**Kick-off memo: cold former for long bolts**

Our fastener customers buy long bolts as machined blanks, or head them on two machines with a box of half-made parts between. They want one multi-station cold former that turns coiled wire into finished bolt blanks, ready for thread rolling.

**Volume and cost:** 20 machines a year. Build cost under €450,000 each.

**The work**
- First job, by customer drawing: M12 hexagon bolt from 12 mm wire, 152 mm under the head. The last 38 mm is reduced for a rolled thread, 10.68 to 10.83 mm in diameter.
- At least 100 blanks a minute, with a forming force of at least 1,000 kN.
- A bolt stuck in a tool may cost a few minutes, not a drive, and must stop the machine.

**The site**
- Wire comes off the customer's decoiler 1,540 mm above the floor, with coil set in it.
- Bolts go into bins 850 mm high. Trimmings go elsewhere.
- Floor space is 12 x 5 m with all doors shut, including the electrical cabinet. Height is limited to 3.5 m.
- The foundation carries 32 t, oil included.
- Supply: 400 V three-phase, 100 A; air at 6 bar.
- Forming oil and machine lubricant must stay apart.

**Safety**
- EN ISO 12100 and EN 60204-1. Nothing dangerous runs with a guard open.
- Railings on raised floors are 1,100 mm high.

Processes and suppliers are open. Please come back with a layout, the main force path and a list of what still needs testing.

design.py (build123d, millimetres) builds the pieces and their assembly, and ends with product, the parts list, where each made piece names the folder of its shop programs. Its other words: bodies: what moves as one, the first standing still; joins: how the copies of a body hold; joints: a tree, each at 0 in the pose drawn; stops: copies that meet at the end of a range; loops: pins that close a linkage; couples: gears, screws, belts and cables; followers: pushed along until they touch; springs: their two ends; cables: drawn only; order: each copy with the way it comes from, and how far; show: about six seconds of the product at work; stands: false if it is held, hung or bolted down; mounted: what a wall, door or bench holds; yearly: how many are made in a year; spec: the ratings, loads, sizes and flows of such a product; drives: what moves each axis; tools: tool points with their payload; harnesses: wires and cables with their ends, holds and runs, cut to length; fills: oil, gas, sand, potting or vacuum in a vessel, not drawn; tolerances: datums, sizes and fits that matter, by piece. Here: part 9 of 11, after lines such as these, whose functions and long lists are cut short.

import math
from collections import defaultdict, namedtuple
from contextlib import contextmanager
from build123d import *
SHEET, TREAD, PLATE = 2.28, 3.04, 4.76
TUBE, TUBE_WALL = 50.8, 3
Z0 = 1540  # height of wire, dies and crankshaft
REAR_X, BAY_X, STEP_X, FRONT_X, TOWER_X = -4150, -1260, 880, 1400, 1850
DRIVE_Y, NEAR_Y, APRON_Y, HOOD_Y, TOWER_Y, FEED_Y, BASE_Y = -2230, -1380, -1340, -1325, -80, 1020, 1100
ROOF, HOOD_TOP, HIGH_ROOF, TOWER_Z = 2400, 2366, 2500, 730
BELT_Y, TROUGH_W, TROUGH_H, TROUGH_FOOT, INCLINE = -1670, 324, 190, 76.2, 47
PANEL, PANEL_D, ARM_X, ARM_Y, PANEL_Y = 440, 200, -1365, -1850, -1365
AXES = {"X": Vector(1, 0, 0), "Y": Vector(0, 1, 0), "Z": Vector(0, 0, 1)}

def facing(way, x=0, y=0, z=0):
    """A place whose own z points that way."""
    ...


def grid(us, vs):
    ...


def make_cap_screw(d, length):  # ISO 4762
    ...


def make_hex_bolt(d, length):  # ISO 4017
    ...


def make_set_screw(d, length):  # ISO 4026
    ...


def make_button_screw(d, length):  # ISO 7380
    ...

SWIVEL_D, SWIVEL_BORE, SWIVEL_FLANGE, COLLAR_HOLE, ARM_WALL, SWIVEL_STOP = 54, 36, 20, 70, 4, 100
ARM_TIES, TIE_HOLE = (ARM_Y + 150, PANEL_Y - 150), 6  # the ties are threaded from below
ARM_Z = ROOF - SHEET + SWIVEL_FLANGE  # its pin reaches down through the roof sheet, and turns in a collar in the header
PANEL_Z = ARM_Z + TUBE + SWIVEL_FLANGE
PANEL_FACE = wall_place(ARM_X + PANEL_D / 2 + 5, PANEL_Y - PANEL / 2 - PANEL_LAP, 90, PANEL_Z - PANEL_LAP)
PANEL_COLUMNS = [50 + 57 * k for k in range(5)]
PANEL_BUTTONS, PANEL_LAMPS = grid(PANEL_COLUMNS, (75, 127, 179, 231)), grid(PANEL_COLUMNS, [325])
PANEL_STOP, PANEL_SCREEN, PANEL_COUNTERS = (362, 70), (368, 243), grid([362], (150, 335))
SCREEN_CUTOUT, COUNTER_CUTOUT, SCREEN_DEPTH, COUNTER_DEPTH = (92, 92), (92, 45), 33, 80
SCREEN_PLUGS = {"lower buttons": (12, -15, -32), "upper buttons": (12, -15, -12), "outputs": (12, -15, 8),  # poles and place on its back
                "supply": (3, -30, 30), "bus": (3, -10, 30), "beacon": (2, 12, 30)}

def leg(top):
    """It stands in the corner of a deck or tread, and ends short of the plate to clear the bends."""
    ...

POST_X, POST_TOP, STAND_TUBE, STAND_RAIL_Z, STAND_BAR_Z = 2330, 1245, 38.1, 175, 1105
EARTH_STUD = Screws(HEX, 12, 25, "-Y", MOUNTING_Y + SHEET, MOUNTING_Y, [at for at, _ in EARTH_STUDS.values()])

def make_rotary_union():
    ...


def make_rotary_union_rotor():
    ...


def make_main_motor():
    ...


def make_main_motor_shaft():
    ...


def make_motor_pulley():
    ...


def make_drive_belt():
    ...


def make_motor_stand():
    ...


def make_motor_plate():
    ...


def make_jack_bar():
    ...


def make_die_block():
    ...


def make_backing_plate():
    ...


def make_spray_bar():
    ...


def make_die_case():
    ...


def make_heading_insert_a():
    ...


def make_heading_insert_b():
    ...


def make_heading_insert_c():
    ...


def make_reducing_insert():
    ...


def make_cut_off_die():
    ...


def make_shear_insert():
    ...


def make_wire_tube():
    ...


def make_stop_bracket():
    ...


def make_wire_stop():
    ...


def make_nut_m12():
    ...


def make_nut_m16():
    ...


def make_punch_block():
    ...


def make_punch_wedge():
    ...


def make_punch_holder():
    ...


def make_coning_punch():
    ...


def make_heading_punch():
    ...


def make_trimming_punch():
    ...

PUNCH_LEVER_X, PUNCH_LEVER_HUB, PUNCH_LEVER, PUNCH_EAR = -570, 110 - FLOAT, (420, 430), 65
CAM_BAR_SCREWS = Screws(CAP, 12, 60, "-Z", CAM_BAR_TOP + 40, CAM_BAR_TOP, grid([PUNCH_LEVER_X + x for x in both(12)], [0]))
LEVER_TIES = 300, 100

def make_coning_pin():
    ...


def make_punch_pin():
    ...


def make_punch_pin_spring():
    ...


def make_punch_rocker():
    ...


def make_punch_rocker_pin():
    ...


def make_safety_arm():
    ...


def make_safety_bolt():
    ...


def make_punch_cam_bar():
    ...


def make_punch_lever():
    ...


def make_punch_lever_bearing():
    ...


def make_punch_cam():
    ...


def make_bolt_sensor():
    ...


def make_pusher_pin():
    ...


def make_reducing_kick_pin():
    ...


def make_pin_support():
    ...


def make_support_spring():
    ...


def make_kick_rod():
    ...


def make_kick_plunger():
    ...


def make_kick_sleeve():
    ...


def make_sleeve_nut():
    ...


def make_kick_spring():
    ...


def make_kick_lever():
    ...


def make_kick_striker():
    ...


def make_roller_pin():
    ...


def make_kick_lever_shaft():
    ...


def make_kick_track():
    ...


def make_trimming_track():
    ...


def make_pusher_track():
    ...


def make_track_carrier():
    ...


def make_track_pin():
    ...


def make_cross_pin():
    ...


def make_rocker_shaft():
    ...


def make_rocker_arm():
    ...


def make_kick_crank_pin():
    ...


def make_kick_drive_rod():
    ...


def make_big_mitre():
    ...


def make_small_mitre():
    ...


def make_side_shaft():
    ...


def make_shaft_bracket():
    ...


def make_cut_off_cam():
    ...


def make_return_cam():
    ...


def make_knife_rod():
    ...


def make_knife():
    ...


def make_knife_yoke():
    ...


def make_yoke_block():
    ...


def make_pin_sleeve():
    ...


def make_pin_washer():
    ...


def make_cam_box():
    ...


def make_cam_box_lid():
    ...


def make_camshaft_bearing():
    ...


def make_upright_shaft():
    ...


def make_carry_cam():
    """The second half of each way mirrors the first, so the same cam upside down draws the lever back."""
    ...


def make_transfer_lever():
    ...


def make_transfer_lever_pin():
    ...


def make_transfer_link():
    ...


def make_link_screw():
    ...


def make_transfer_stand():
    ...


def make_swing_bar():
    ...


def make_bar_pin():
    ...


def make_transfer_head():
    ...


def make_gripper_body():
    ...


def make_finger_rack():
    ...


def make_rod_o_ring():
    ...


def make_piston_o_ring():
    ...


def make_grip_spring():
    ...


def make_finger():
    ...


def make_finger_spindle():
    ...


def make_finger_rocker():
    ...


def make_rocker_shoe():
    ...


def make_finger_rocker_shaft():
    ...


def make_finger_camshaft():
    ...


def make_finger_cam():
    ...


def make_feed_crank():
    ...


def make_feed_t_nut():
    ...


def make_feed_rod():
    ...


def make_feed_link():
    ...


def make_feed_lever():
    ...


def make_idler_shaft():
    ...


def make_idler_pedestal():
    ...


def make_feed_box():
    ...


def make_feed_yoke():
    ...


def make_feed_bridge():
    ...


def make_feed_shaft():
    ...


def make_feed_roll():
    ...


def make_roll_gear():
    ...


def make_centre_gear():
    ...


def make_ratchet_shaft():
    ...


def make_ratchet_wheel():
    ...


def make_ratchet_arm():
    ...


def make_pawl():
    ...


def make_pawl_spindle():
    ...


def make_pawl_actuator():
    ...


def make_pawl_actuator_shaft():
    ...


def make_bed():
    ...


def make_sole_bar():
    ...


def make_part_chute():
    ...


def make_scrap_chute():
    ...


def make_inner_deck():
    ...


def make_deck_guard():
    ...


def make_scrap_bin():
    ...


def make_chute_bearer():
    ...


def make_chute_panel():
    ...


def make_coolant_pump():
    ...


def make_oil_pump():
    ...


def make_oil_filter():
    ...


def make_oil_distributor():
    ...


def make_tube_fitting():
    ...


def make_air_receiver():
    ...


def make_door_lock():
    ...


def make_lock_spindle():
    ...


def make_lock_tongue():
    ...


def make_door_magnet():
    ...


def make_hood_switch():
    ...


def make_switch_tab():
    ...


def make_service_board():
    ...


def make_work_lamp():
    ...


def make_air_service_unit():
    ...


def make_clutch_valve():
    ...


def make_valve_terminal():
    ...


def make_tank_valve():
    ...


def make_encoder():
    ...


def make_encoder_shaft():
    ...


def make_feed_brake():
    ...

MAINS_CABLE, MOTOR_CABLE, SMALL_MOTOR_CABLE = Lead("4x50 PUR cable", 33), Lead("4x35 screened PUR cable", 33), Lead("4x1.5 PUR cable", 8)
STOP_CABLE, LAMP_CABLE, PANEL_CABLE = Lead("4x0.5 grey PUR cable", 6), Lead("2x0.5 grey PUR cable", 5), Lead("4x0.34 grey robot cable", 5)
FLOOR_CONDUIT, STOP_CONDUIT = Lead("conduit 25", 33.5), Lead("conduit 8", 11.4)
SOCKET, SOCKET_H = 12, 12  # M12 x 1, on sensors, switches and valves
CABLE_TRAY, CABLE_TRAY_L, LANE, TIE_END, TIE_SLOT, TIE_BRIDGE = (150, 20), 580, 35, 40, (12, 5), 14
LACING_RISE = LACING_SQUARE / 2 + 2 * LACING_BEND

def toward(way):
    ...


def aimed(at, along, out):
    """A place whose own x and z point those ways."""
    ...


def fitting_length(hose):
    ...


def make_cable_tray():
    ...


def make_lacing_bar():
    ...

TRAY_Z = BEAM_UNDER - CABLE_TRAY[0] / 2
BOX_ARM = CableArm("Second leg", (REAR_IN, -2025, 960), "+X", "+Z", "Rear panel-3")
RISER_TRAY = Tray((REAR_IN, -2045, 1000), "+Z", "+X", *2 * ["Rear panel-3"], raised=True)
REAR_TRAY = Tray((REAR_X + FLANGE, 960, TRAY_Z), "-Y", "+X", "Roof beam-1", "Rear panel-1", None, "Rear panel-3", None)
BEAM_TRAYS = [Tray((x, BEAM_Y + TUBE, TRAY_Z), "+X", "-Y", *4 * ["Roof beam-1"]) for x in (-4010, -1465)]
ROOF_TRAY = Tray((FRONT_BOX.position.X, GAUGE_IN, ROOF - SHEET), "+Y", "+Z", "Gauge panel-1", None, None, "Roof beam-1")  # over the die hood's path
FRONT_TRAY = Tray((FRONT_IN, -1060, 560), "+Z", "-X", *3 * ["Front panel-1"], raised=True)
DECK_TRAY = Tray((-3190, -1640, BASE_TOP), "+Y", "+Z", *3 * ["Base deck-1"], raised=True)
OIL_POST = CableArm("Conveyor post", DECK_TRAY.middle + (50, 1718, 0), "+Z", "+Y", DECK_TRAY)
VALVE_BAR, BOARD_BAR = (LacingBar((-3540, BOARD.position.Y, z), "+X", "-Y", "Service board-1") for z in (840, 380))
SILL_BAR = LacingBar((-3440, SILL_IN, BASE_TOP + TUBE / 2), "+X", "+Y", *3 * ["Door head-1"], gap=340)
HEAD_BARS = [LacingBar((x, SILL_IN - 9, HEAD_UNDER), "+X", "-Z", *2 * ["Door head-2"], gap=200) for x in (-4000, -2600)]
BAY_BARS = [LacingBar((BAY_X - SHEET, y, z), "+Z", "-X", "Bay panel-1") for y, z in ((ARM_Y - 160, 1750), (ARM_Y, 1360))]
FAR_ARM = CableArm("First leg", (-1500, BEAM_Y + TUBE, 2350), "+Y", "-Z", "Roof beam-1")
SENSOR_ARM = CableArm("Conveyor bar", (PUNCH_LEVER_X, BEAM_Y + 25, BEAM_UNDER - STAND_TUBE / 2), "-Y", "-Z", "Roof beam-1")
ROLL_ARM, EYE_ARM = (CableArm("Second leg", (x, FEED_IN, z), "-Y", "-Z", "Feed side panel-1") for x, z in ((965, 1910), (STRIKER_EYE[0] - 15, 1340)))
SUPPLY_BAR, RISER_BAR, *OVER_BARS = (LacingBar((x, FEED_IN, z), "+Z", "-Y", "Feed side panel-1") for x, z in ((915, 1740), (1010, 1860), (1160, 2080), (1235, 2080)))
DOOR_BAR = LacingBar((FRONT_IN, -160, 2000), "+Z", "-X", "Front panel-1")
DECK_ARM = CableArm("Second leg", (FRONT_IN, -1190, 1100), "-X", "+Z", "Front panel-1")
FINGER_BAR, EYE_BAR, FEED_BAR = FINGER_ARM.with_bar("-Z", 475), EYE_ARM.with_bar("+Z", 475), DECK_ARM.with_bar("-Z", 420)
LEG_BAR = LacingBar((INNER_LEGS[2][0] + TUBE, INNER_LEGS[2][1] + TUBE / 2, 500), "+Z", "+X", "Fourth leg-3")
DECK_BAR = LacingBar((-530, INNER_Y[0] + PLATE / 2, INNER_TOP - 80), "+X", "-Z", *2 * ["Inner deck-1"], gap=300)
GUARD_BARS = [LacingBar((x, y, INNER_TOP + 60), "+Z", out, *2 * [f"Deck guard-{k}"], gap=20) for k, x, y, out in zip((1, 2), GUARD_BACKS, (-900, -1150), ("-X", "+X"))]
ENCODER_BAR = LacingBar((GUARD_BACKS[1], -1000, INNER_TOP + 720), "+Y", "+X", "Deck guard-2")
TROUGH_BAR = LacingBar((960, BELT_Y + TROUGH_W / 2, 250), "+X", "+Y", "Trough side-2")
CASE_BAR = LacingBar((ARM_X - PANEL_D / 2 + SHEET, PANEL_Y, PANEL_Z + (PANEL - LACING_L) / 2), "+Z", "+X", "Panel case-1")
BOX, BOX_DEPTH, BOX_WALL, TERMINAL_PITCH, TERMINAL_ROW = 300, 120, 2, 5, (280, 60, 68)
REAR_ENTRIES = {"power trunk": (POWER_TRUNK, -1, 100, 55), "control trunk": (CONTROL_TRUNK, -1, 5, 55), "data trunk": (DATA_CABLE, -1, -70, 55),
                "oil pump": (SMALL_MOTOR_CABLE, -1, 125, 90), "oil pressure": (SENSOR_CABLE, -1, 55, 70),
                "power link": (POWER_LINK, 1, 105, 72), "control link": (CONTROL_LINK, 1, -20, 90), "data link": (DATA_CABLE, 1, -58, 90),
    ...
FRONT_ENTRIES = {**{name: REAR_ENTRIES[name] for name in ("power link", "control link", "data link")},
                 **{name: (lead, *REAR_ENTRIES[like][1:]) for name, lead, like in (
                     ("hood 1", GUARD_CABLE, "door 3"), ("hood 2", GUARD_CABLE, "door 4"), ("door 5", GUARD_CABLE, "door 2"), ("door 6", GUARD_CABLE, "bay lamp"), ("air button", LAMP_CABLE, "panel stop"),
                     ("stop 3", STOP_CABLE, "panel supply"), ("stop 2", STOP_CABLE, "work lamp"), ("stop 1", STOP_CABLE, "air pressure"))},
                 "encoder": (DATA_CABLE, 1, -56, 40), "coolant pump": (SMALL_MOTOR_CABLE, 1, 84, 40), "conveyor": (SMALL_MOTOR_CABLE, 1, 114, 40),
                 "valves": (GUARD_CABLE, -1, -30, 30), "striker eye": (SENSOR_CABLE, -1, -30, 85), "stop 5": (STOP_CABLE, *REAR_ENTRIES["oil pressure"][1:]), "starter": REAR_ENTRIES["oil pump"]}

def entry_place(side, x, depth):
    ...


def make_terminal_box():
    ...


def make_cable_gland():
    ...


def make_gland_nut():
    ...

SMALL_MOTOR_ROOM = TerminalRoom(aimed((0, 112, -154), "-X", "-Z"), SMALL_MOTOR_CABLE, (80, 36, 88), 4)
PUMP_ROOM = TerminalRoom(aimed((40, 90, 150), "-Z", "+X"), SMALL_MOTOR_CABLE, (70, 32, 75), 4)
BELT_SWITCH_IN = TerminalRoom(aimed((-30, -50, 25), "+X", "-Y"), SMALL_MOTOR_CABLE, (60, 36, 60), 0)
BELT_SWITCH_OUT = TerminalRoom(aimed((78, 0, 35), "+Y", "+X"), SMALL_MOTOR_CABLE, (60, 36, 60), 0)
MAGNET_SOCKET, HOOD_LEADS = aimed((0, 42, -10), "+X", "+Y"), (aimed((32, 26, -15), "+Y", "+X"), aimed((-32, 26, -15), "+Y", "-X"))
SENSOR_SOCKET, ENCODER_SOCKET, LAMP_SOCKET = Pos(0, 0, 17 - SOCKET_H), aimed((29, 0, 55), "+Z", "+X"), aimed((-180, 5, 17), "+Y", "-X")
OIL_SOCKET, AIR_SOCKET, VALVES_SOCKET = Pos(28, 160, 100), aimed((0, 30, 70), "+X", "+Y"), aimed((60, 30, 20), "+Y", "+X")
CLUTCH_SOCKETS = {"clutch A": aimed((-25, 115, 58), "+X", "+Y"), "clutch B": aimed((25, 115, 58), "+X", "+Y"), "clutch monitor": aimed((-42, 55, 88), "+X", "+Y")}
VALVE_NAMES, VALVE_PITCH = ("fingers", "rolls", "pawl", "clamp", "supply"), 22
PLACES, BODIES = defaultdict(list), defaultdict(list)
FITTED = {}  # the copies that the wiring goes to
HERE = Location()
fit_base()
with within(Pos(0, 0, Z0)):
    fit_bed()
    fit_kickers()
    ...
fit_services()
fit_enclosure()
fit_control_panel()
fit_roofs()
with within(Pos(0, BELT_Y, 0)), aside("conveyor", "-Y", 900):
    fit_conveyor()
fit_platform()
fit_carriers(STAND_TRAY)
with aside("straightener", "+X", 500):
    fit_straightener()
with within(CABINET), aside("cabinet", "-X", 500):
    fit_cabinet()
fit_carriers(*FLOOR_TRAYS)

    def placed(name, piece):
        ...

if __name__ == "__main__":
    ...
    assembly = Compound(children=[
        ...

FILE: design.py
        *placed("Rotary union", make_rotary_union()),  # Rotary union
        *placed("Rotary union rotor", make_rotary_union_rotor()),  # Rotary union rotor
        *placed("Main motor", make_main_motor()),  # Main motor
        *placed("Main motor shaft", make_main_motor_shaft()),  # Main motor shaft
        *placed("Motor pulley", make_motor_pulley()),  # Motor pulley
        *placed("Drive belt", make_drive_belt()),  # Drive belt
        *placed("Motor stand", make_motor_stand()),  # Motor stand
        *placed("Motor plate", make_motor_plate()),  # Motor plate
        *placed("Jack bar", make_jack_bar()),  # Jack bar
        *placed("Die block", make_die_block()),  # Die block
        *placed("Backing plate", make_backing_plate()),  # Backing plate
        *placed("Spray bar", make_spray_bar()),  # Spray bar
        *placed("Die case", make_die_case()),  # Die case
        *placed("Heading insert A", make_heading_insert_a()),  # Heading insert A
        *placed("Heading insert B", make_heading_insert_b()),  # Heading insert B
        *placed("Heading insert C", make_heading_insert_c()),  # Heading insert C
        *placed("Reducing insert", make_reducing_insert()),  # Reducing insert
        *placed("Cut off die", make_cut_off_die()),  # Cut off die
        *placed("Shear insert", make_shear_insert()),  # Shear insert
        *placed("Wire tube", make_wire_tube()),  # Wire tube
        *placed("Stop bracket", make_stop_bracket()),  # Stop bracket
        *placed("Wire stop", make_wire_stop()),  # Wire stop
        *placed("Nut M12", make_nut_m12()),  # Nut M12
        *placed("Nut M16", make_nut_m16()),  # Nut M16
        *placed("Punch block", make_punch_block()),  # Punch block
        *placed("Punch wedge", make_punch_wedge()),  # Punch wedge
        *placed("Punch holder", make_punch_holder()),  # Punch holder
        *placed("Coning punch", make_coning_punch()),  # Coning punch
        *placed("Heading punch", make_heading_punch()),  # Heading punch
        *placed("Trimming punch", make_trimming_punch()),  # Trimming punch
        *placed("Coning pin", make_coning_pin()),  # Coning pin
        *placed("Punch pin", make_punch_pin()),  # Punch pin
        *placed("Punch pin spring", make_punch_pin_spring()),  # Punch pin spring
        *placed("Punch rocker", make_punch_rocker()),  # Punch rocker
        *placed("Punch rocker pin", make_punch_rocker_pin()),  # Punch rocker pin
        *placed("Safety arm", make_safety_arm()),  # Safety arm
        *placed("Safety bolt", make_safety_bolt()),  # Safety bolt
        *placed("Punch cam bar", make_punch_cam_bar()),  # Punch cam bar
        *placed("Punch lever", make_punch_lever()),  # Punch lever
        *placed("Punch lever bearing", make_punch_lever_bearing()),  # Punch lever bearing
        *placed("Punch cam", make_punch_cam()),  # Punch cam
        *placed("Bolt sensor", make_bolt_sensor()),  # Bolt sensor
        *placed("Pusher pin", make_pusher_pin()),  # Pusher pin
        *placed("Reducing kick pin", make_reducing_kick_pin()),  # Reducing kick pin
        *placed("Kick rod", make_kick_rod()),  # Kick rod
        *placed("Kick sleeve", make_kick_sleeve()),  # Kick sleeve
        *placed("Kick plunger", make_kick_plunger()),  # Kick plunger
        *placed("Sleeve nut", make_sleeve_nut()),  # Sleeve nut
        *placed("Kick spring", make_kick_spring()),  # Kick spring
        *placed("Pin support", make_pin_support()),  # Pin support
        *placed("Support spring", make_support_spring()),  # Support spring
        *placed("Kick lever", make_kick_lever()),  # Kick lever
        *placed("Kick striker", make_kick_striker()),  # Kick striker
        *placed("Roller pin", make_roller_pin()),  # Roller pin
        *placed("Kick lever shaft", make_kick_lever_shaft()),  # Kick lever shaft
        *placed("Kick track", make_kick_track()),  # Kick track
        *placed("Trimming track", make_trimming_track()),  # Trimming track
        *placed("Pusher track", make_pusher_track()),  # Pusher track
        *placed("Track carrier", make_track_carrier()),  # Track carrier
        *placed("Track pin", make_track_pin()),  # Track pin
        *placed("Cross pin", make_cross_pin()),  # Cross pin
        *placed("Rocker shaft", make_rocker_shaft()),  # Rocker shaft
        *placed("Rocker arm", make_rocker_arm()),  # Rocker arm
        *placed("Kick crank pin", make_kick_crank_pin()),  # Kick crank pin
        *placed("Kick drive rod", make_kick_drive_rod()),  # Kick drive rod
        *placed("Big mitre", make_big_mitre()),  # Big mitre
        *placed("Small mitre", make_small_mitre()),  # Small mitre
        *placed("Side shaft", make_side_shaft()),  # Side shaft
        *placed("Shaft bracket", make_shaft_bracket()),  # Shaft bracket
        *placed("Cut off cam", make_cut_off_cam()),  # Cut off cam
        *placed("Return cam", make_return_cam()),  # Return cam
        *placed("Knife rod", make_knife_rod()),  # Knife rod
        *placed("Knife", make_knife()),  # Knife
        *placed("Knife yoke", make_knife_yoke()),  # Knife yoke
        *placed("Yoke block", make_yoke_block()),  # Yoke block
        *placed("Pin sleeve", make_pin_sleeve()),  # Pin sleeve
        *placed("Pin washer", make_pin_washer()),  # Pin washer
        *placed("Cam box", make_cam_box()),  # Cam box
        *placed("Cam box lid", make_cam_box_lid()),  # Cam box lid
        *placed("Camshaft bearing", make_camshaft_bearing()),  # Camshaft bearing
        *placed("Upright shaft", make_upright_shaft()),  # Upright shaft
        *placed("Carry cam", make_carry_cam()),  # Carry cam
        *placed("Transfer lever", make_transfer_lever()),  # Transfer lever
        *placed("Transfer lever pin", make_transfer_lever_pin()),  # Transfer lever pin
        *placed("Transfer link", make_transfer_link()),  # Transfer link
        *placed("Link screw", make_link_screw()),  # Link screw
        *placed("Transfer stand", make_transfer_stand()),  # Transfer stand
        *placed("Swing bar", make_swing_bar()),  # Swing bar
        *placed("Bar pin", make_bar_pin()),  # Bar pin
        *placed("Transfer head", make_transfer_head()),  # Transfer head
        *placed("Gripper body", make_gripper_body()),  # Gripper body
        *placed("Finger rack", make_finger_rack()),  # Finger rack
        *placed("Rod o ring", make_rod_o_ring()),  # Rod o ring
        *placed("Piston o ring", make_piston_o_ring()),  # Piston o ring
        *placed("Grip spring", make_grip_spring()),  # Grip spring
        *placed("Finger", make_finger()),  # Finger
        *placed("Finger spindle", make_finger_spindle()),  # Finger spindle
        *placed("Finger rocker", make_finger_rocker()),  # Finger rocker
        *placed("Rocker shoe", make_rocker_shoe()),  # Rocker shoe
        *placed("Finger rocker shaft", make_finger_rocker_shaft()),  # Finger rocker shaft
        *placed("Finger camshaft", make_finger_camshaft()),  # Finger camshaft
        *placed("Finger cam", make_finger_cam()),  # Finger cam
        *placed("Feed crank", make_feed_crank()),  # Feed crank
        *placed("Feed t nut", make_feed_t_nut()),  # Feed t nut
        *placed("Feed rod", make_feed_rod()),  # Feed rod
        *placed("Feed link", make_feed_link()),  # Feed link
        *placed("Feed lever", make_feed_lever()),  # Feed lever
        *placed("Idler shaft", make_idler_shaft()),  # Idler shaft
        *placed("Idler pedestal", make_idler_pedestal()),  # Idler pedestal
        *placed("Feed box", make_feed_box()),  # Feed box
        *placed("Feed yoke", make_feed_yoke()),  # Feed yoke
        *placed("Feed bridge", make_feed_bridge()),  # Feed bridge
        *placed("Feed shaft", make_feed_shaft()),  # Feed shaft
        *placed("Feed roll", make_feed_roll()),  # Feed roll
        *placed("Roll gear", make_roll_gear()),  # Roll gear
        *placed("Centre gear", make_centre_gear()),  # Centre gear
        *placed("Ratchet shaft", make_ratchet_shaft()),  # Ratchet shaft
        *placed("Ratchet wheel", make_ratchet_wheel()),  # Ratchet wheel
        *placed("Ratchet arm", make_ratchet_arm()),  # Ratchet arm
        *placed("Pawl", make_pawl()),  # Pawl
        *placed("Pawl spindle", make_pawl_spindle()),  # Pawl spindle
        *placed("Pawl actuator", make_pawl_actuator()),  # Pawl actuator
        *placed("Pawl actuator shaft", make_pawl_actuator_shaft()),  # Pawl actuator shaft
        *placed("Bed", make_bed()),  # Bed
        *placed("Sole bar", make_sole_bar()),  # Sole bar
        *placed("Part chute", make_part_chute()),  # Part chute
        *placed("Inner deck", make_inner_deck()),  # Inner deck
        *placed("Deck guard", make_deck_guard()),  # Deck guard
        *placed("Scrap chute", make_scrap_chute()),  # Scrap chute
        *placed("Scrap bin", make_scrap_bin()),  # Scrap bin
        *placed("Chute bearer", make_chute_bearer()),  # Chute bearer
        *placed("Chute panel", make_chute_panel()),  # Chute panel
        *placed("Coolant pump", make_coolant_pump()),  # Coolant pump
        *placed("Oil pump", make_oil_pump()),  # Oil pump
        *placed("Oil filter", make_oil_filter()),  # Oil filter
        *placed("Oil distributor", make_oil_distributor()),  # Oil distributor
        *placed("Tube fitting", make_tube_fitting()),  # Tube fitting
        *placed("Air receiver", make_air_receiver()),  # Air receiver
        *placed("Door lock", make_door_lock()),  # Door lock
        *placed("Lock spindle", make_lock_spindle()),  # Lock spindle
        *placed("Lock tongue", make_lock_tongue()),  # Lock tongue
        *placed("Door magnet", make_door_magnet()),  # Door magnet
        *placed("Hood switch", make_hood_switch()),  # Hood switch
        *placed("Switch tab", make_switch_tab()),  # Switch tab
        *placed("Service board", make_service_board()),  # Service board
        *placed("Terminal box", make_terminal_box()),  # Terminal box
        *placed("Work lamp", make_work_lamp()),  # Work lamp
        *placed("Air service unit", make_air_service_unit()),  # Air service unit
        *placed("Clutch valve", make_clutch_valve()),  # Clutch valve
        *placed("Valve terminal", make_valve_terminal()),  # Valve terminal
        *placed("Cable gland", make_cable_gland()),  # Cable gland
        *placed("Gland nut", make_gland_nut()),  # Gland nut
        *placed("Tank valve", make_tank_valve()),  # Tank valve
        *placed("Encoder", make_encoder()),  # Encoder
        *placed("Encoder shaft", make_encoder_shaft()),  # Encoder shaft
        *placed("Feed brake", make_feed_brake()),  # Feed brake
        *placed("Button screw M5x10", make_button_screw(5, 10)),  # Button screw M5x10
        *placed("Cap screw M5x35", make_cap_screw(5, 35)),  # Cap screw M5x35
        *placed("Cap screw M8x20", make_cap_screw(8, 20)),  # Cap screw M8x20
        *placed("Cap screw M8x130", make_cap_screw(8, 130)),  # Cap screw M8x130
        *placed("Cap screw M10x25", make_cap_screw(10, 25)),  # Cap screw M10x25
        *placed("Cap screw M12x60", make_cap_screw(12, 60)),  # Cap screw M12x60
        *placed("Cap screw M16x60", make_cap_screw(16, 60)),  # Cap screw M16x60
        *placed("Cap screw M20x70", make_cap_screw(20, 70)),  # Cap screw M20x70
        *placed("Cap screw M20x160", make_cap_screw(20, 160)),  # Cap screw M20x160
        *placed("Cap screw M36x180", make_cap_screw(36, 180)),  # Cap screw M36x180
        *placed("Hex bolt M12x25", make_hex_bolt(12, 25)),  # Hex bolt M12x25
        *placed("Hex bolt M12x100", make_hex_bolt(12, 100)),  # Hex bolt M12x100
        *placed("Hex bolt M16x130", make_hex_bolt(16, 130)),  # Hex bolt M16x130
        *placed("Hex bolt M20x55", make_hex_bolt(20, 55)),  # Hex bolt M20x55
        *placed("Hex bolt M24x80", make_hex_bolt(24, 80)),  # Hex bolt M24x80
        *placed("Set screw M8x8", make_set_screw(8, 8)),  # Set screw M8x8
        *placed("Set screw M12x20", make_set_screw(12, 20)),  # Set screw M12x20
        *placed("Set screw M16x50", make_set_screw(16, 50)),  # Set screw M16x50
        *placed("Cable tray", make_cable_tray()),  # Cable tray
        *placed("Lacing bar", make_lacing_bar()),  # Lacing bar
    ])


# ---------------------------------------------------------------- wiring

HARNESSES = []
WIRE_D = {0.5: 1.7, 0.75: 2.3, 1.5: 3, 4: 4.2, 6: 4.8, 16: 7.3, 25: 8.7, 50: 11.6}  # single cores, by their section
STANDS_OUT = {"ferrule": 5, "screw": 2, "ring": 11, "M12": 40, "M12 power": 46, "pluggable": 10}  # the free length starts so far from a terminal or socket
PE, CONTROL_WIRE, COMMON_WIRE = "green-yellow", "dark blue", "white"
M12_COLOURS = {4: ("brown", "white", "blue", "black"), 8: ("white", "brown", "green", "yellow", "grey", "pink", "blue", "red")}
PHASE_COLOURS = ("brown", "black", "grey", PE)


def listed(vector, digits=1):
    return [round(v, digits) + 0.0 for v in vector]


def at_copy(copy, place=HERE):
    """A place in that copy's own coordinates, as a plane in the product's."""
    name, number = copy.rsplit("-", 1)
    return Plane(PLACES[name][int(number) - 1] * place)


class Fix:
    """An end or a hold. A tied bundle lies on the side of at that lift points to."""

    def __init__(self, name, at, way, words, lift=(0, 0, 0), is_end=False):
        self.name, self.at, self.way, self.words, self.lift, self.is_end = name, Vector(at), Vector(way), words, Vector(lift), is_end
        self.carries = []

    def points_out(self):
        return self.is_end and self.words["by"] not in ("strip", "splice")

    def across(self):
        return bundle(self.carries)

    def centre(self):
        return self.at + self.lift * (self.across() / 2 + 0.3)

    def start(self):
        by = self.words["by"] if self.is_end else ""
        barrel = Vector(self.words["row"]) * (max(self.carries) / 2 + 1) if by.startswith("ring") and "pins" not in self.words else Vector()
        return self.centre() + barrel + self.way * max([reach for kind, reach in STANDS_OUT.items() if by.startswith(kind)], default=0)


def bundle(diameters):
    return diameters[0] if len(diameters) == 1 else 1.2 * math.hypot(*diameters)


def tie(copy, at, along, side):
    return Fix("tie", at, toward(along), {"tie": copy}, toward(side))


def grip(copy, place=HERE, height=10):
    """In a gland."""
    seat = at_copy(copy, place * Pos(0, 0, height))
    return Fix("gland", seat.origin, seat.z_dir, {"by": copy})


def breakout(place, along):
    return Fix("breakout", place.position, toward(along), {})


def end(name, copy, by, place, pins=None, **words):
    """The wires leave along the place's z; pins gives the x and y of each."""
    face = at_copy(copy, place)
    words = {"on": copy, "by": by, "row": listed(face.y_dir if by.startswith("ring") else face.x_dir, 4), **words}
    if pins:
        words["pins"] = {pin: listed(face.from_local_coords(at)) for pin, at in pins.items()}
    return Fix(name, face.origin, face.z_dir, words, is_end=True)


def in_rows(names, pitch, each=None, tier=8):
    names = names.split()
    each = each or len(names)
    return {name: ((k % each - (each - 1) / 2) * pitch, (k // each - (len(names) - 1) // each / 2) * tier) for k, name in enumerate(names)}


def plug(name, copy, socket, poles=4, **words):
    return end(name, copy, f"M12 {poles}", socket * Pos(0, 0, SOCKET_H), **words)


def port(name, copy, hose, place, **words):
    return end(name, copy, "fitting", place * Pos(0, 0, fitting_length(hose)), **words)


def contacts(name, copy, pins, place=aimed((0, 0, -45), "+X", "-Z"), **words):
    """Behind a 22 mm device."""
    return end(name, copy, "ferrule", place, in_rows(pins, 9, 2), **words)


def lug(name, where, screws):
    """Under a screw's head, or under the nut of a stud through the mounting plate."""
    return end(name, FITTED["earth", where], f"ring M{screws.d}", aimed((0, 0, -SHEET), "-Y", "+X") if screws is EARTH_STUD else aimed((0, 0, 0), "+Y", "+X"))


def into_room(name, copy, room, pins="U1 V1 W1 PE"):
    """The gland, and the terminals behind it."""
    (w, _, depth), stud = room.size, room.stud
    return grip(copy, room.place), end(name, copy, f"ring M{stud}" if stud else "ferrule", room.place * Pos(0, -stud, 2.5 * stud - depth), in_rows(pins, w / 4.5))


def rounded(corners, radius):
    """The length of a line whose corners have that radius or what they have room for, and the start, middle and end of each bend."""
    legs = [b - a for a, b in zip(corners, corners[1:])]
    turns = [0, *[math.radians(a.get_angle(b)) for a, b in zip(legs, legs[1:])], 0]
    room = [leg.length / (math.tan(a / 2) + math.tan(b / 2) + 1e-9) for leg, a, b in zip(legs, turns, turns[1:])]
    length, bends = sum(leg.length for leg in legs), []
    for k, (corner, turn) in enumerate(zip(corners, turns)):
        if turn > 0.02:
            r, come, go = min(radius, room[k - 1], room[k]), legs[k - 1].normalized(), legs[k].normalized()
            back = r * math.tan(turn / 2)
            length -= 2 * back - r * turn
            bends.append((corner - come * back, corner + (go - come).normalized() * (math.hypot(r, back) - r), corner + go * back))
    return length, bends


class Harness:
    def __init__(self, name, after):
        self.name, self.after, self.runs, self.wires, self.cables = name, after, [], [], []
        HARNESSES.append(self)

    def lay(self, *route, **how):
        """Ends and holds in turn. Between two, the fitter leads it over points, or along one axis to a value there; sweep is the radius of its bends, and slack what it gets on top."""
        last, between = route[0], []
        for step in route[1:]:
            if isinstance(step, Fix):
                self.runs.append((last, between, step, how, []))
                last, between = step, []
            else:
                between.append(step)
        return route[0], route[-1]

    def thread(self, d, here, goal, came_by=None):
        """Leads one wire or cable through the tree."""
        onward = [run for run in self.runs if run is not came_by and here in (run[0], run[2])]
        if here is not goal and not any(self.thread(d, run[2] if run[0] is here else run[0], goal, run) for run in onward):
            return False
        here.carries.append(d)
        if came_by:
            came_by[4].append(d)
        return True

    def wire(self, net, first, second, mm2, colour, amps=0):
        ends = {fix.name: fix for run in self.runs for fix in (run[0], run[2])}
        self.thread(WIRE_D[mm2], *[ends[pin.split(".")[0]] for pin in (first, second)])
        self.wires.append([net, first, second, f"{mm2} mm2 {colour}", amps])

    def cable(self, lead, ends, cores=()):
        self.thread(lead.d, *ends)
        self.cables.append({"kind": lead.kind, "d": lead.d, "from": ends[0].name, "to": ends[1].name, **({"cores": [list(core) for core in cores]} if cores else {})})

    @staticmethod
    def course(first, between, second, how, carries):
        """The corners of a run, and the radius that it is led round them with."""
        corners, steps = [first.start()], iter(between)
        for step in steps:
            if isinstance(step, str):
                value = next(steps)
                step = corners[-1] + AXES[step] * ((second.start().dot(AXES[step]) if value is LEVEL else value) - corners[-1].dot(AXES[step]))
            corners.append(Vector(step))
        corners.append(second.start())
        radius = max(2.3 * max(carries) + bundle(carries) / 2, 1.3 * bundle(carries)) if how.get("dressed") else max(6 * max(carries), 3 * bundle(carries))
        leads = []
        for fix, here, following in ((first, *corners[:2]), (second, corners[-1], corners[-2])):
            leg = following - here
            way = fix.way if fix.points_out() or fix.way.dot(leg) > 0 else -fix.way
            leads.append([here + way * 0.3 * leg.length] if way.get_angle(leg) > 2 and fix.words and fix.words.get("by") != "splice" else [])
        return [corners[0], *leads[0], *corners[1:-1], *leads[1], corners[-1]], how.get("sweep", radius if between or how.get("dressed") else 1000)

    def entry(self):
        ends, holds, names = {}, {}, {}
        for fix in dict.fromkeys(fix for run in self.runs for fix in (run[0], run[2])):
            names[fix] = fix.name if fix.is_end else f"{fix.name} {len(holds) + 1}"
            way = "out" if fix.points_out() else "along"
            (ends if fix.is_end else holds)[names[fix]] = {**fix.words, "at": listed(fix.centre()), way: listed(fix.way, 4)}
        runs = []
        for run in self.runs:
            (corners, radius), how = self.course(*run), {word: value for word, value in run[3].items() if word != "sweep"}
            length, bends = rounded(corners, radius)
            if len(run[4]) > 3 and not how:
                how["cover"] = "ties"
            points = corners[1:-1] if how.get("dressed") else [middle for _, middle, _ in bends]
            runs.append({"via": [names[run[0]], math.ceil(length + how.pop("slack", 0) - 0.05), *map(listed, points), names[run[2]]], **how})
        return {"name": self.name, "after": self.after, "ends": ends, "holds": holds, "runs": runs, "wires": self.wires, "cables": self.cables}


LEVEL = None  # in a route: as far as the next end or hold


# Nets. The stop buttons, and the guards' switches, stand in series in two channels; each passes its number on to the next
def phases(*motors):
    return [f"{motor} {phase}" for motor, phase in grid(motors, "UVW")]


def channels(chain, *numbers):
    return [f"{chain} {channel}{number}" for number, channel in grid(numbers, "AB")]


MOTOR_AMPS, MAIN_MOTOR_AMPS, SUPPLY_AMPS = {"OIL": 1, "COOLANT": 1, "CONVEYOR": 2.6, "STARTER": 2.6}, 67, 78
SENSOR_24V, PANEL_24V, LAMP_24V = "+24V F4", "+24V F5", "+24V F6"
VALVE_NETS = [f"VALVE {name.upper()}" for name in VALVE_NAMES]
INPUT_NETS = ["STRIKER OK", "AIR BUTTON", "BOLT OK", "OIL OK", "AIR OK", "CLUTCH OK"]
ENCODER_NETS, BUS_NETS = ["ENCODER 0V", "ENCODER 24V", "SSI CLOCK+", "SSI CLOCK-", "SSI DATA+", "SSI DATA-"], ["PANEL BUS A", "PANEL BUS B"]
AMPS = defaultdict(lambda: 0.05, {"PE": 0, "0V": 2, SENSOR_24V: 0.7, PANEL_24V: 0.8, LAMP_24V: 0.5, "LOCK": 1, "CLUTCH A": 0.46, "CLUTCH B": 0.46,
                                  **{net: amps for motor, amps in MOTOR_AMPS.items() for net in phases(motor)}})
POWER_NETS = [*phases(*MOTOR_AMPS), "PE"]
TRUNK_NETS = [*channels("GUARD", 8), "LOCK", *channels("STOP", 0, 5), *VALVE_NETS, PANEL_24V, LAMP_24V, *INPUT_NETS, "CLUTCH A", "CLUTCH B", SENSOR_24V, "0V", "0V", "PE"]
LINK_NETS = [*channels("GUARD", 4), "LOCK", *channels("STOP", 1, 5), *VALVE_NETS, *INPUT_NETS[:2], SENSOR_24V, "0V", "PE"]
STOP_CHAIN, GUARD_CHAIN = (4, 3, 2, 1, 5), ("hood 1", "hood 2", "door 5", "door 6", "door 3", "door 4", "door 2", "door 1")


# What each kind of device needs: net, its own pin, the core's colour, amps
def motor_cores(motor, pins="U1 V1 W1 PE"):
    return [(net, pin, colour, AMPS[net]) for net, pin, colour in zip([*phases(motor), "PE"], pins.split(), PHASE_COLOURS)]


def m12_cores(nets, amps=0.05):
    return [(net, str(k + 1), M12_COLOURS[len(nets)][k], amps) for k, net in enumerate(nets) if net]


def sensor_cores(signal):
    return m12_cores([SENSOR_24V, None, "0V", signal])


def guard_cores(name):
    k = GUARD_CHAIN.index(name)
    (a_in, b_in), (a_out, b_out) = channels("GUARD", k) if k else 2 * [SENSOR_24V], channels("GUARD", k + 1)
    return m12_cores([SENSOR_24V, a_in, "0V", a_out, None, b_in, b_out, "LOCK" if "door" in name else None], 0.2)


def stop_cores(number):
    k = STOP_CHAIN.index(number)
    return [(net, pin, colour, AMPS[net]) for net, pin, colour in zip(channels("STOP", k, k + 1), ("11", "21", "12", "22"), M12_COLOURS[4])]


def pair_cores(nets, pins):
    return [(net, pin, colour, 0.02) for net, pin, colour in zip(nets, pins.split(), ("brown", "blue"))]


def through(cores, pins):
    """The same cores, from those pins."""
    return [(net, first, *rest) for first, (net, *rest) in zip(pins, cores)]


def numbered_cores(nets, first, second):
    colours = M12_COLOURS[8] if nets[0] in ENCODER_NETS else [PE if net == "PE" else "black" for net in nets]
    return [(net, a, b, colour, AMPS[net]) for net, a, b, colour in zip(nets, first, second, colours)]


class TerminalBox:
    """One row of multi-level spring terminals. Each has two clamps a side for its own net, over levels for 24 V, 0 V and earth that are bridged along the row; one core a clamp."""
    LEVELS, OWN = {SENSOR_24V: ("P", 38), "0V": ("M", 28), "PE": ("E", 18)}, (("A", 60), ("B", 50))

    def __init__(self, tag, copy, entries, nets):
        self.tag, self.copy, self.entries, self.free = tag, copy, entries, defaultdict(list)
        for (k, net), (side, letter) in grid(enumerate(nets), ((1, "u"), (-1, "d"))):
            for owner, (level, depth) in (*grid([net], self.OWN), *self.LEVELS.items()):
                self.free[owner, side].append((f"{k + 1}{level}{letter}", (k - (len(nets) - 1) / 2) * TERMINAL_PITCH, depth))

    def enter(self, harness, name, nets):
        """Lays a cable from the nearest free clamps of its nets to its gland. Gives its end, the gland and those clamps."""
        lead, side, x, depth = self.entries[name]
        clamps = {}
        for k, net in sorted(enumerate(nets), key=lambda core: core[1] in self.LEVELS):
            near = sum(clamp[1] for clamp in clamps.values()) / len(clamps) if clamps else x
            clamps[k] = min(self.free[net, side], key=lambda clamp: abs(clamp[1] - near))
            self.free[net, side].remove(clamps[k])
        pins, xs, depths = zip(*[clamps[k] for k in range(len(nets))])
        middle = sum(xs) / len(xs), sum(depths) / len(depths)
        face = Pos(0, side * (TERMINAL_ROW[1] - BOX) / 2) * entry_place(side, *middle)
        terminals = end(f"{self.tag} {name}", self.copy, "ferrule", face, {pin: (a - middle[0], side * (middle[1] - b)) for pin, a, b in zip(pins, xs, depths)})
        return *harness.lay(terminals, grip(self.copy, entry_place(side, x, depth)), slack=0.4 * lead.d), pins

    def serve(self, harness, name, cores, *route, device=None, **how):
        """A cable from its terminals and gland along that route, and on through the harness to its device."""
        terminals, entry, pins = self.enter(harness, name, [core[0] for core in cores])
        harness.lay(entry, *route, **how)
        harness.cable(self.entries[name][0], (terminals, device or route[-1]), through(cores, pins))


REAR_TERMINALS = TerminalBox("X3", "Terminal box-1", REAR_ENTRIES, [
    *channels("GUARD", 5, 6, 7, 4, 8), *3 * ["LOCK"], *ENCODER_NETS, *BUS_NETS, *channels("STOP", 0, 1, 5), *VALVE_NETS, PANEL_24V, LAMP_24V, *INPUT_NETS, "CLUTCH A", "CLUTCH B",
    "partition", *phases("COOLANT", "CONVEYOR", "STARTER", "OIL")])
FRONT_TERMINALS = TerminalBox("X4", "Terminal box-2", FRONT_ENTRIES, [
    *channels("GUARD", 1, 2, 3, 4), *2 * ["LOCK"], *2 * ["spare"], *ENCODER_NETS, *INPUT_NETS[:2], *VALVE_NETS, *channels("STOP", 1, 2, 3, 4, 5), *10 * ["spare"],
    "partition", *phases("COOLANT", "CONVEYOR", "STARTER")])
WELDED = "Lintel-1"  # the enclosure is wired once its carriers are welded in, before the roofs go on


def box_link(harness, name, nets, from_rear, from_front):
    (a, a_gland, a_pins), (b, b_gland, b_pins) = REAR_TERMINALS.enter(harness, name, nets), FRONT_TERMINALS.enter(harness, name, nets)
    harness.lay(a_gland, *from_rear)
    harness.lay(b_gland, *from_front)
    harness.cable(REAR_ENTRIES[name][0], (a, b), numbered_cores(nets, a_pins, b_pins))


def along_beam(lane):
    return [fix for carrier in BEAM_TRAYS for fix in carrier.ties(lane, REAR_X, FRONT_X)]


def nearest(ties, axis, value):
    return min(ties, key=lambda fix: abs(fix.at.dot(AXES[axis]) - value))


def magnet_plug(number):
    return plug(f"door {number}", f"Door magnet-{number}", MAGNET_SOCKET, 8, keyed="marker sleeve and length")


def wire_power_link():
    harness = Harness("Power link", WELDED)
    arm_ties, beam = BOX_ARM.ties("-Y", -3700, -3980), along_beam("+Z")
    harness.lay(*arm_ties, *RISER_TRAY.ties("-Y", 1200, ROOF), "Z", LEVEL, *REAR_TRAY.ties("+Z", DRIVE_Y, 800), "Y", LEVEL, *beam)
    box_link(harness, "power link", POWER_NETS[3:], ("Z", LEVEL, arm_ties[0]), ("Z", LEVEL, beam[-1]))

def wire_rear_signals():
    """From the rear box up the rear wall: along the roof beam to the front box, and along the near doors' head to the control panel."""
    harness = Harness("Rear signals", FITTED["swivel nut"])
    (first, second), riser, beam = BOX_ARM.ties("+Y", -3790, -3900), RISER_TRAY.ties("+Y", 1200, 2000), along_beam("-Z")
    harness.lay(first, second, "X", LEVEL, *riser, "Z", LEVEL, *REAR_TRAY.ties("-Z", DRIVE_Y, 800), "Y", LEVEL, *beam)
    for name, nets in (("control link", LINK_NETS), ("data link", ENCODER_NETS)):
        box_link(harness, name, nets, ("Z", LEVEL, first), ("Z", LEVEL, beam[-1]))

    def serve(name, cores, *branch):
        REAR_TERMINALS.serve(harness, name, cores, "Z", LEVEL, second if name.startswith(("door", "bay")) else first, device=harness.lay(*branch)[1], sweep=100)

    far = FAR_ARM.ties("-Z", 1100, 1200)
    harness.lay(nearest(beam, "X", -1710), "X", -1580, (-1500, 1010, 2280), *far)
    for number in (3, 4):
        serve(f"door {number}", guard_cores(f"door {number}"), far[1], "Y", 1215 + 14 * number, "X", LEVEL, magnet_plug(number))
    serve("work lamp", m12_cores([LAMP_24V, None, "0V", None], 0.5), nearest(beam, "X", -600), (-530, 930, TRAY_Z - LANE), (-460, 925, 2279), plug("work lamp", "Work lamp-1", LAMP_SOCKET))
    lever = [tie("Punch lever-1", (PUNCH_LEVER_X, y, Z0 + CAM_BAR_SCREWS.seat + 1.5), "-Y", "+Z") for y in LEVER_TIES]  # it leaves the lever over its pivot
    serve("bolt sensor", sensor_cores("BOLT OK"), nearest(beam, "X", -850), "X", LEVEL, *SENSOR_ARM.ties("-Z", 780, 640), *lever,
          (PUNCH_LEVER_X, 55, 2040), (-600, 10, 2125), (-678, -40, 2125), plug("bolt sensor", "Bolt sensor-1", SENSOR_SOCKET))

    head = [*HEAD_BARS[0].ties("+Y", -3830, -3630, -3360, -3050), *HEAD_BARS[1].ties("+Y", -2560, -2250, -1960, -1650)]
    down, (up,) = BAY_BARS[0].ties("-X", 2110, 1790), BAY_BARS[1].ties("-X", 1720)
    harness.lay(riser[-1], head[0])
    harness.lay(*head, *down, "Z", 1640, "Y", LEVEL, up)
    for number in (1, 2):
        serve(f"door {number}", guard_cores(f"door {number}"), head[3], (-2980, -2110 + 12 * number, 2325), "X", LEVEL, magnet_plug(number))
    serve("bay lamp", pair_cores(("LOCK", "0V"), "X1 X2"), up, (-1310, -1820, 1800), (-1370, -1680, 1865), contacts("bay lamp", "Pilot lamp-1", "X1 X2"))
    # The panel's three cables cross both swivels along their axes, and take the turn as twist
    in_arm, (in_case,) = [tie("Panel arm-1", (ARM_X, y, ARM_Z + ARM_WALL), "+Y", "+Z") for y in ARM_TIES], CASE_BAR.ties("+X", PANEL_Z + 360)
    harness.lay(up, (ARM_X, ARM_Y, 2000), "Z", ARM_Z + TUBE / 2 + 8, "Y", ARM_Y + 70, *in_arm, (ARM_X, PANEL_Y - 60, ARM_Z + 20), (ARM_X, PANEL_Y, ARM_Z + 16), "Z", PANEL_Z + 180, in_case)
    loop = "Z", PANEL_Z + 410, "Y", PANEL_Y + 140  # long enough to lay the face aside
    serve("panel supply", [(PANEL_24V, "1", "brown", AMPS[PANEL_24V]), ("0V", "2", "blue", AMPS[PANEL_24V]), ("PE", "3", PE, 0)], in_case, *loop, "Z", LEVEL, screen_plug("supply"))
    serve("panel bus", pair_cores(BUS_NETS, "1 2"), in_case, *loop[:3], PANEL_Y + 155, "Z", LEVEL, screen_plug("bus"))
    serve("panel stop", stop_cores(4), in_case, *loop[:3], PANEL_Y + 190, "Z", LEVEL, contacts("stop 4", "Stop button-4", "11 12 21 22"))


def screen_plug(name):
    poles, x, y = SCREEN_PLUGS[name]
    return end(f"screen {name}", "Touch screen-1", f"pluggable 3.81 {poles}", aimed((x, y, -SCREEN_DEPTH), "+X", "-Z"), keyed="coding pins", fitted_in_place=True)


def wire_panel():
    """A loom along each row of devices, to the screen's inputs and outputs. A row's common goes from device to device in twin ferrules."""
    harness, depth, spine_x = Harness("Panel loom", "Counter-2"), 70, 302
    rows = sorted({z for _, z in PANEL_BUTTONS + PANEL_LAMPS})

    def at(x, z, y=depth):
        return PANEL_FACE * Pos(x, y, z)

    def lay(*route):
        harness.lay(*route, dressed=True)

    def wire(net, first, second, colour=CONTROL_WIRE):
        harness.wire(net, first, second, 0.5, colour, 0.1)

    plugs = {name: PANEL_SCREEN[1] + SCREEN_PLUGS[name][2] for name in ("lower buttons", "upper buttons", "outputs")}
    spine = {z: breakout(at(spine_x, z), "+Z") for z in sorted({*rows[1:-1], *plugs.values(), PANEL_COUNTERS[0][1], 300})}
    lay(*spine.values())
    for name, z in plugs.items():
        lay(spine[z], "Y", LEVEL, screen_plug(name))
    for row, z in enumerate(rows):
        lamps = z == rows[-1]
        names = [f"lamp {k + 1}" if lamps else f"button {5 * row + k + 1}" for k in range(5)]
        devices = [contacts(name, f"Pilot lamp-{k + 2}", "X2 X1") if lamps else contacts(name, f"Push button-{4 * k + row + 2}", "13 14") for k, name in enumerate(names)]
        forks = [breakout(at(x, z), "+Y") for x in PANEL_COLUMNS[1:]]
        lay(devices[0], "X", LEVEL, *forks, *([spine[z]] if z in spine else ["Y", LEVEL, nearest(spine.values(), "Z", PANEL_Z + z)]))
        for fork, device in zip(forks, devices[1:]):
            lay(fork, device)
        socket, first, (common, signal) = f"screen {list(plugs)[row // 2]}", 6 * (row % 2) + 1, devices[0].words["pins"]
        chain = [f"{socket}.{first}", *[f"{name}.{common}" for name in names[::-1]]]
        for a, b in zip(chain, chain[1:]):
            wire("0V" if lamps else PANEL_24V, a, b, COMMON_WIRE if lamps else CONTROL_WIRE)
        for pin, name in enumerate(names, first + 1):
            wire(name.upper(), f"{socket}.{pin}", f"{name}.{signal}")
    for k, ((x, z), fork) in enumerate(zip(PANEL_COUNTERS, (PANEL_COUNTERS[0][1], 300))):
        counter = end(f"counter {k + 1}", f"Counter-{k + 1}", "pluggable 3.81 3", aimed((-20, 0, -COUNTER_DEPTH), "+X", "-Z"), keyed="length")
        lay(spine[fork], at(spine_x, fork, 112).position, at(x - 20, z, 112).position, counter)
        for pin, net in enumerate((PANEL_24V, "0V", f"COUNT {k + 1}"), 1):
            wire(net, f"screen outputs.{6 + 3 * k + pin}", f"{counter.name}.{pin}", COMMON_WIRE if net == "0V" else CONTROL_WIRE)

    beacon = Harness("Beacon lead", FITTED["swivel nut"])
    ends = beacon.lay(end("beacon", "Beacon-1", "lead", facing("-Z")), "Z", PANEL_Z + 380, (CASE_BAR.start.X + LACING_RISE, PANEL_Y - 7, PANEL_Z + 340), *CASE_BAR.ties("-Y", PANEL_Z + 270),
                      "Z", PANEL_Z + 200, (ARM_X - 45, PANEL_Y + 30, PANEL_Z + 160), (ARM_X - 20, PANEL_Y + 175, PANEL_Z + 180), "Z", LEVEL, screen_plug("beacon"))
    beacon.cable(LAMP_CABLE, ends, through(pair_cores(("BEACON", "0V"), "1 2"), "12"))


def wire_service_board():
    harness, ties = Harness("Clutch valve", WELDED), VALVE_BAR.ties("+Z", -3490, -3300)
    harness.lay(*ties)
    for k, (name, socket) in enumerate(CLUTCH_SOCKETS.items()):
        cores = sensor_cores("CLUTCH OK") if "monitor" in name else m12_cores([None, None, "0V", name.upper()], AMPS[name.upper()])
        device = plug(name, "Clutch valve-1", socket, keyed="marker sleeve and length")
        harness.lay(device, "Z", (910, 925, 845)[k], *(("X", -3262) if k < 2 else ()), ties[1])
        REAR_TERMINALS.serve(harness, name, cores, "Z", LEVEL, ties[0], device=device)
    device, _ = harness.lay(plug("air pressure", "Air service unit-1", AIR_SOCKET), "Z", LEVEL, ties[0])
    REAR_TERMINALS.serve(harness, "air pressure", sensor_cores("AIR OK"), "Z", LEVEL, ties[0], device=device)

    REAR_TERMINALS.serve(Harness("Oil pressure", WELDED), "oil pressure", sensor_cores("OIL OK"), "Z", LEVEL, "X", -3490, *BOARD_BAR.ties("-Y", -3400, -3190),
                         (-3070, -1940, 310), "Y", -1780, *DECK_TRAY.ties("+X", -1700, 0), (OIL_POST.start.X, -20, 325), "Y", LEVEL, *OIL_POST.ties("-Y", 450, 750, 1050, 1330),
                         (-3175, 10, 1430), "Z", LEVEL, plug("oil pressure", "Oil distributor-1", OIL_SOCKET))
    REAR_TERMINALS.serve(Harness("Oil pump", WELDED), "oil pump", motor_cores("OIL"), "Z", 335, "Y", LEVEL, *SILL_BAR.ties("+Z", -3400, -3070, -2670, -2330, -1930, -1600),
                         "X", -1430, (-1430, -1950, 450), "Y", LEVEL, *into_room("oil pump", "Oil pump-1", PUMP_ROOM))


OVER_BEAM = HIGH_ROOF - 45  # what rises behind the roof beam turns over it at this height


def wire_front_signals():
    """From the front box over the die hood's path, down the front wall, and under the inner deck."""
    harness = Harness("Front signals", WELDED)
    rise, roof, wall_ties = OVER_BARS[0].ties("+X", 2230, 2350), ROOF_TRAY.ties("-X", 800, -900), FRONT_TRAY.ties("-Y", 2300, 1250)
    arm_ties, deck = DECK_ARM.ties("+Z", 1200, 940), DECK_BAR.ties("-Y", 540, 210, -160, -500)
    harness.lay(*rise, "Z", OVER_BEAM, "Y", 880, *roof, (1175, -1095, OVER_BEAM), "X", LEVEL, *wall_ties, "Z", LEVEL, *arm_ties)

    def serve(name, cores, *branch):
        FRONT_TERMINALS.serve(harness, name, cores, rise[0], device=harness.lay(*branch)[1])

    doors = DOOR_BAR.ties("-X", 2280, 2060)
    harness.lay(nearest(roof, "Y", 170), (1175, -160, OVER_BEAM), "X", LEVEL, *doors)
    serve("door 5", guard_cores("door 5"), doors[1], (1330, -175, 1990), (1255, -225, 1980), "Z", LEVEL, magnet_plug(5))
    serve("door 6", guard_cores("door 6"), doors[1], (1320, -130, 1980), (1320, 60, 1950), "X", LEVEL, magnet_plug(6))
    serve("air button", pair_cores((SENSOR_24V, "AIR BUTTON"), "13 14"), roof[-1], *ROOF_TRAY.ties("-X", -1000, -1100), (1165, -1240, 2440), (1105, -1345, 2440), "Z", LEVEL,
          contacts("air button", "Push button-1", "13 14", aimed((-11, 0, -35), "+Z", "-X")))  # from the side, as the die hood passes behind it
    serve("stop 3", stop_cores(3), nearest(wall_ties, "Z", 1780), (1330, -1070, 1680), (1300, -935, 1600), "Z", LEVEL, contacts("stop 3", "Stop button-3", "11 12 21 22"))

    harness.lay(arm_ties[1], (760, -1255, 1145), *deck)
    serve("hood 2", guard_cores("hood 2"), deck[0], end("hood 2", "Hood switch-2", "lead", HOOD_LEADS[1]))
    serve("hood 1", guard_cores("hood 1"), deck[1], "X", 160, (160, -1264, 1205), end("hood 1", "Hood switch-1", "lead", HOOD_LEADS[0]))
    serve("stop 1", stop_cores(1), deck[-1], "X", -570, (-630, -1140, 1170), (-750, -1050, 1200), (-750, -920, 1290), *GUARD_BARS[0].ties("-X", 1400, 1660, 1920), (-775, -790, 2000), (-775, -756, 2060),
          contacts("stop 1", "Stop button-1", "11 12 21 22"))
    guard = GUARD_BARS[1].ties("+X", 1400, 1660, 1900)
    harness.lay(arm_ties[1], (710, -1150, 1150), "Z", 1290, *guard)
    serve("stop 2", stop_cores(2), guard[-1], (730, -1090, 2000), (730, -1051, 2060), contacts("stop 2", "Stop button-2", "11 12 21 22"))
    serve("encoder", m12_cores([*ENCODER_NETS, None, None]), guard[-1], "Z", LEVEL, *ENCODER_BAR.ties("+X", -930, -720), (705, -590, 1995), (705, -315, 2040),
          plug("encoder", "Encoder-1", ENCODER_SOCKET, 8))

    FRONT_TERMINALS.serve(Harness("Valve terminal", WELDED), "valves", m12_cores([*VALVE_NETS, None, "0V", None], 0.3), "Z", LEVEL, plug("valves", "Valve terminal-1", VALVES_SOCKET, 8))
    FRONT_TERMINALS.serve(Harness("Striker eye", WELDED), "striker eye", sensor_cores("STRIKER OK"), (EYE_ARM.start.X, 915, 1500), "Z", LEVEL, *EYE_BAR.ties("+Z", 830, 580),
                          plug("striker eye", "Bolt sensor-2", SENSOR_SOCKET))


def wire_front_motors():
    harness = Harness("Coolant pump and conveyor feed", WELDED)
    rise, wall_ties = OVER_BARS[1].ties("+X", 2230, 2350), FRONT_TRAY.ties("+Y", 2300, 500)
    harness.lay(*rise, "Z", OVER_BEAM, "Y", 880, *ROOF_TRAY.ties("+X", 800, -900), (1245, -1025, OVER_BEAM - 10), "X", LEVEL, *wall_ties)
    _, pump = harness.lay(wall_ties[-1], "Z", LEVEL, *into_room("coolant pump", "Coolant pump-1", PUMP_ROOM))
    FRONT_TERMINALS.serve(harness, "coolant pump", motor_cores("COOLANT"), rise[0], device=pump)
    above, below = LEG_BAR.ties("+X", 860, 540)
    coupling = (above.at + below.at) / 2 + (12, 0, 0)
    _, socket = harness.lay(nearest(wall_ties, "Z", 1180), (1365, -1030, 1035), (1300, -1190, 1035), *FEED_BAR.ties("-Z", 1170, 1010), "X", LEVEL, above,
                            Fix("socket", coupling, toward("+Z"), {"by": "M12 power 4", "mates": "Conveyor supply.plug"}, is_end=True))
    FRONT_TERMINALS.serve(harness, "conveyor", motor_cores("CONVEYOR", "1 2 3 4"), rise[0], device=socket)

    harness, far = Harness("Conveyor supply", "@conveyor"), BELT_Y + TROUGH_W / 2  # it unplugs when the conveyor is drawn out; contact 4 is the leading earth
    rail = [tie(FITTED["conveyor rail"], (x, far + STAND_TUBE, STAND_RAIL_Z + STAND_TUBE / 2), "+X", "+Y") for x in (1650, 1930, 2200)]
    post = [tie(FITTED["conveyor post"], (POST_X, far + STAND_TUBE / 2, z), "+Z", "-X") for z in (350, 670, 990)]
    bar = [tie(FITTED["conveyor bar"], (POST_X, BELT_Y + y, STAND_BAR_Z + 10), "-Y", "-X") for y in (60, -90)]
    pins, leaves = harness.lay(Fix("plug", coupling, toward("-Z"), {"by": "M12 power 4", "mates": "Coolant pump and conveyor feed.socket"}, is_end=True),
                               below, "Z", LEVEL, "X", LEVEL, grip(FITTED["Chute panel"]))
    _, mouth = harness.lay(leaves, "Y", LEVEL, *TROUGH_BAR.ties("+Z", 1080, 1280), cover=FLOOR_CONDUIT.kind)
    _, switch = harness.lay(mouth, *rail, "X", LEVEL, *post, "Z", LEVEL, *bar, (POST_X - 25, BELT_Y - TROUGH_W / 2 - 25, STAND_BAR_Z + 19),
                            *into_room("conveyor switch", "Conveyor switch-1", BELT_SWITCH_IN, "1 3 5 PE"))
    harness.cable(SMALL_MOTOR_CABLE, (pins, switch), through(motor_cores("CONVEYOR", "1 3 5 PE"), "1234"))
    harness = Harness("Conveyor motor", "@conveyor")
    ends = harness.lay(*into_room("conveyor switch", "Conveyor switch-1", BELT_SWITCH_OUT, "2 4 6 PE")[::-1], *into_room("conveyor motor", "Small motor-1", SMALL_MOTOR_ROOM))
    harness.cable(SMALL_MOTOR_CABLE, ends, switched_cores("CONVEYOR"))


def switched_cores(motor):
    return [(net if net == "PE" else net + "1", *rest) for net, *rest in through(motor_cores(motor), "2 4 6 PE".split())]
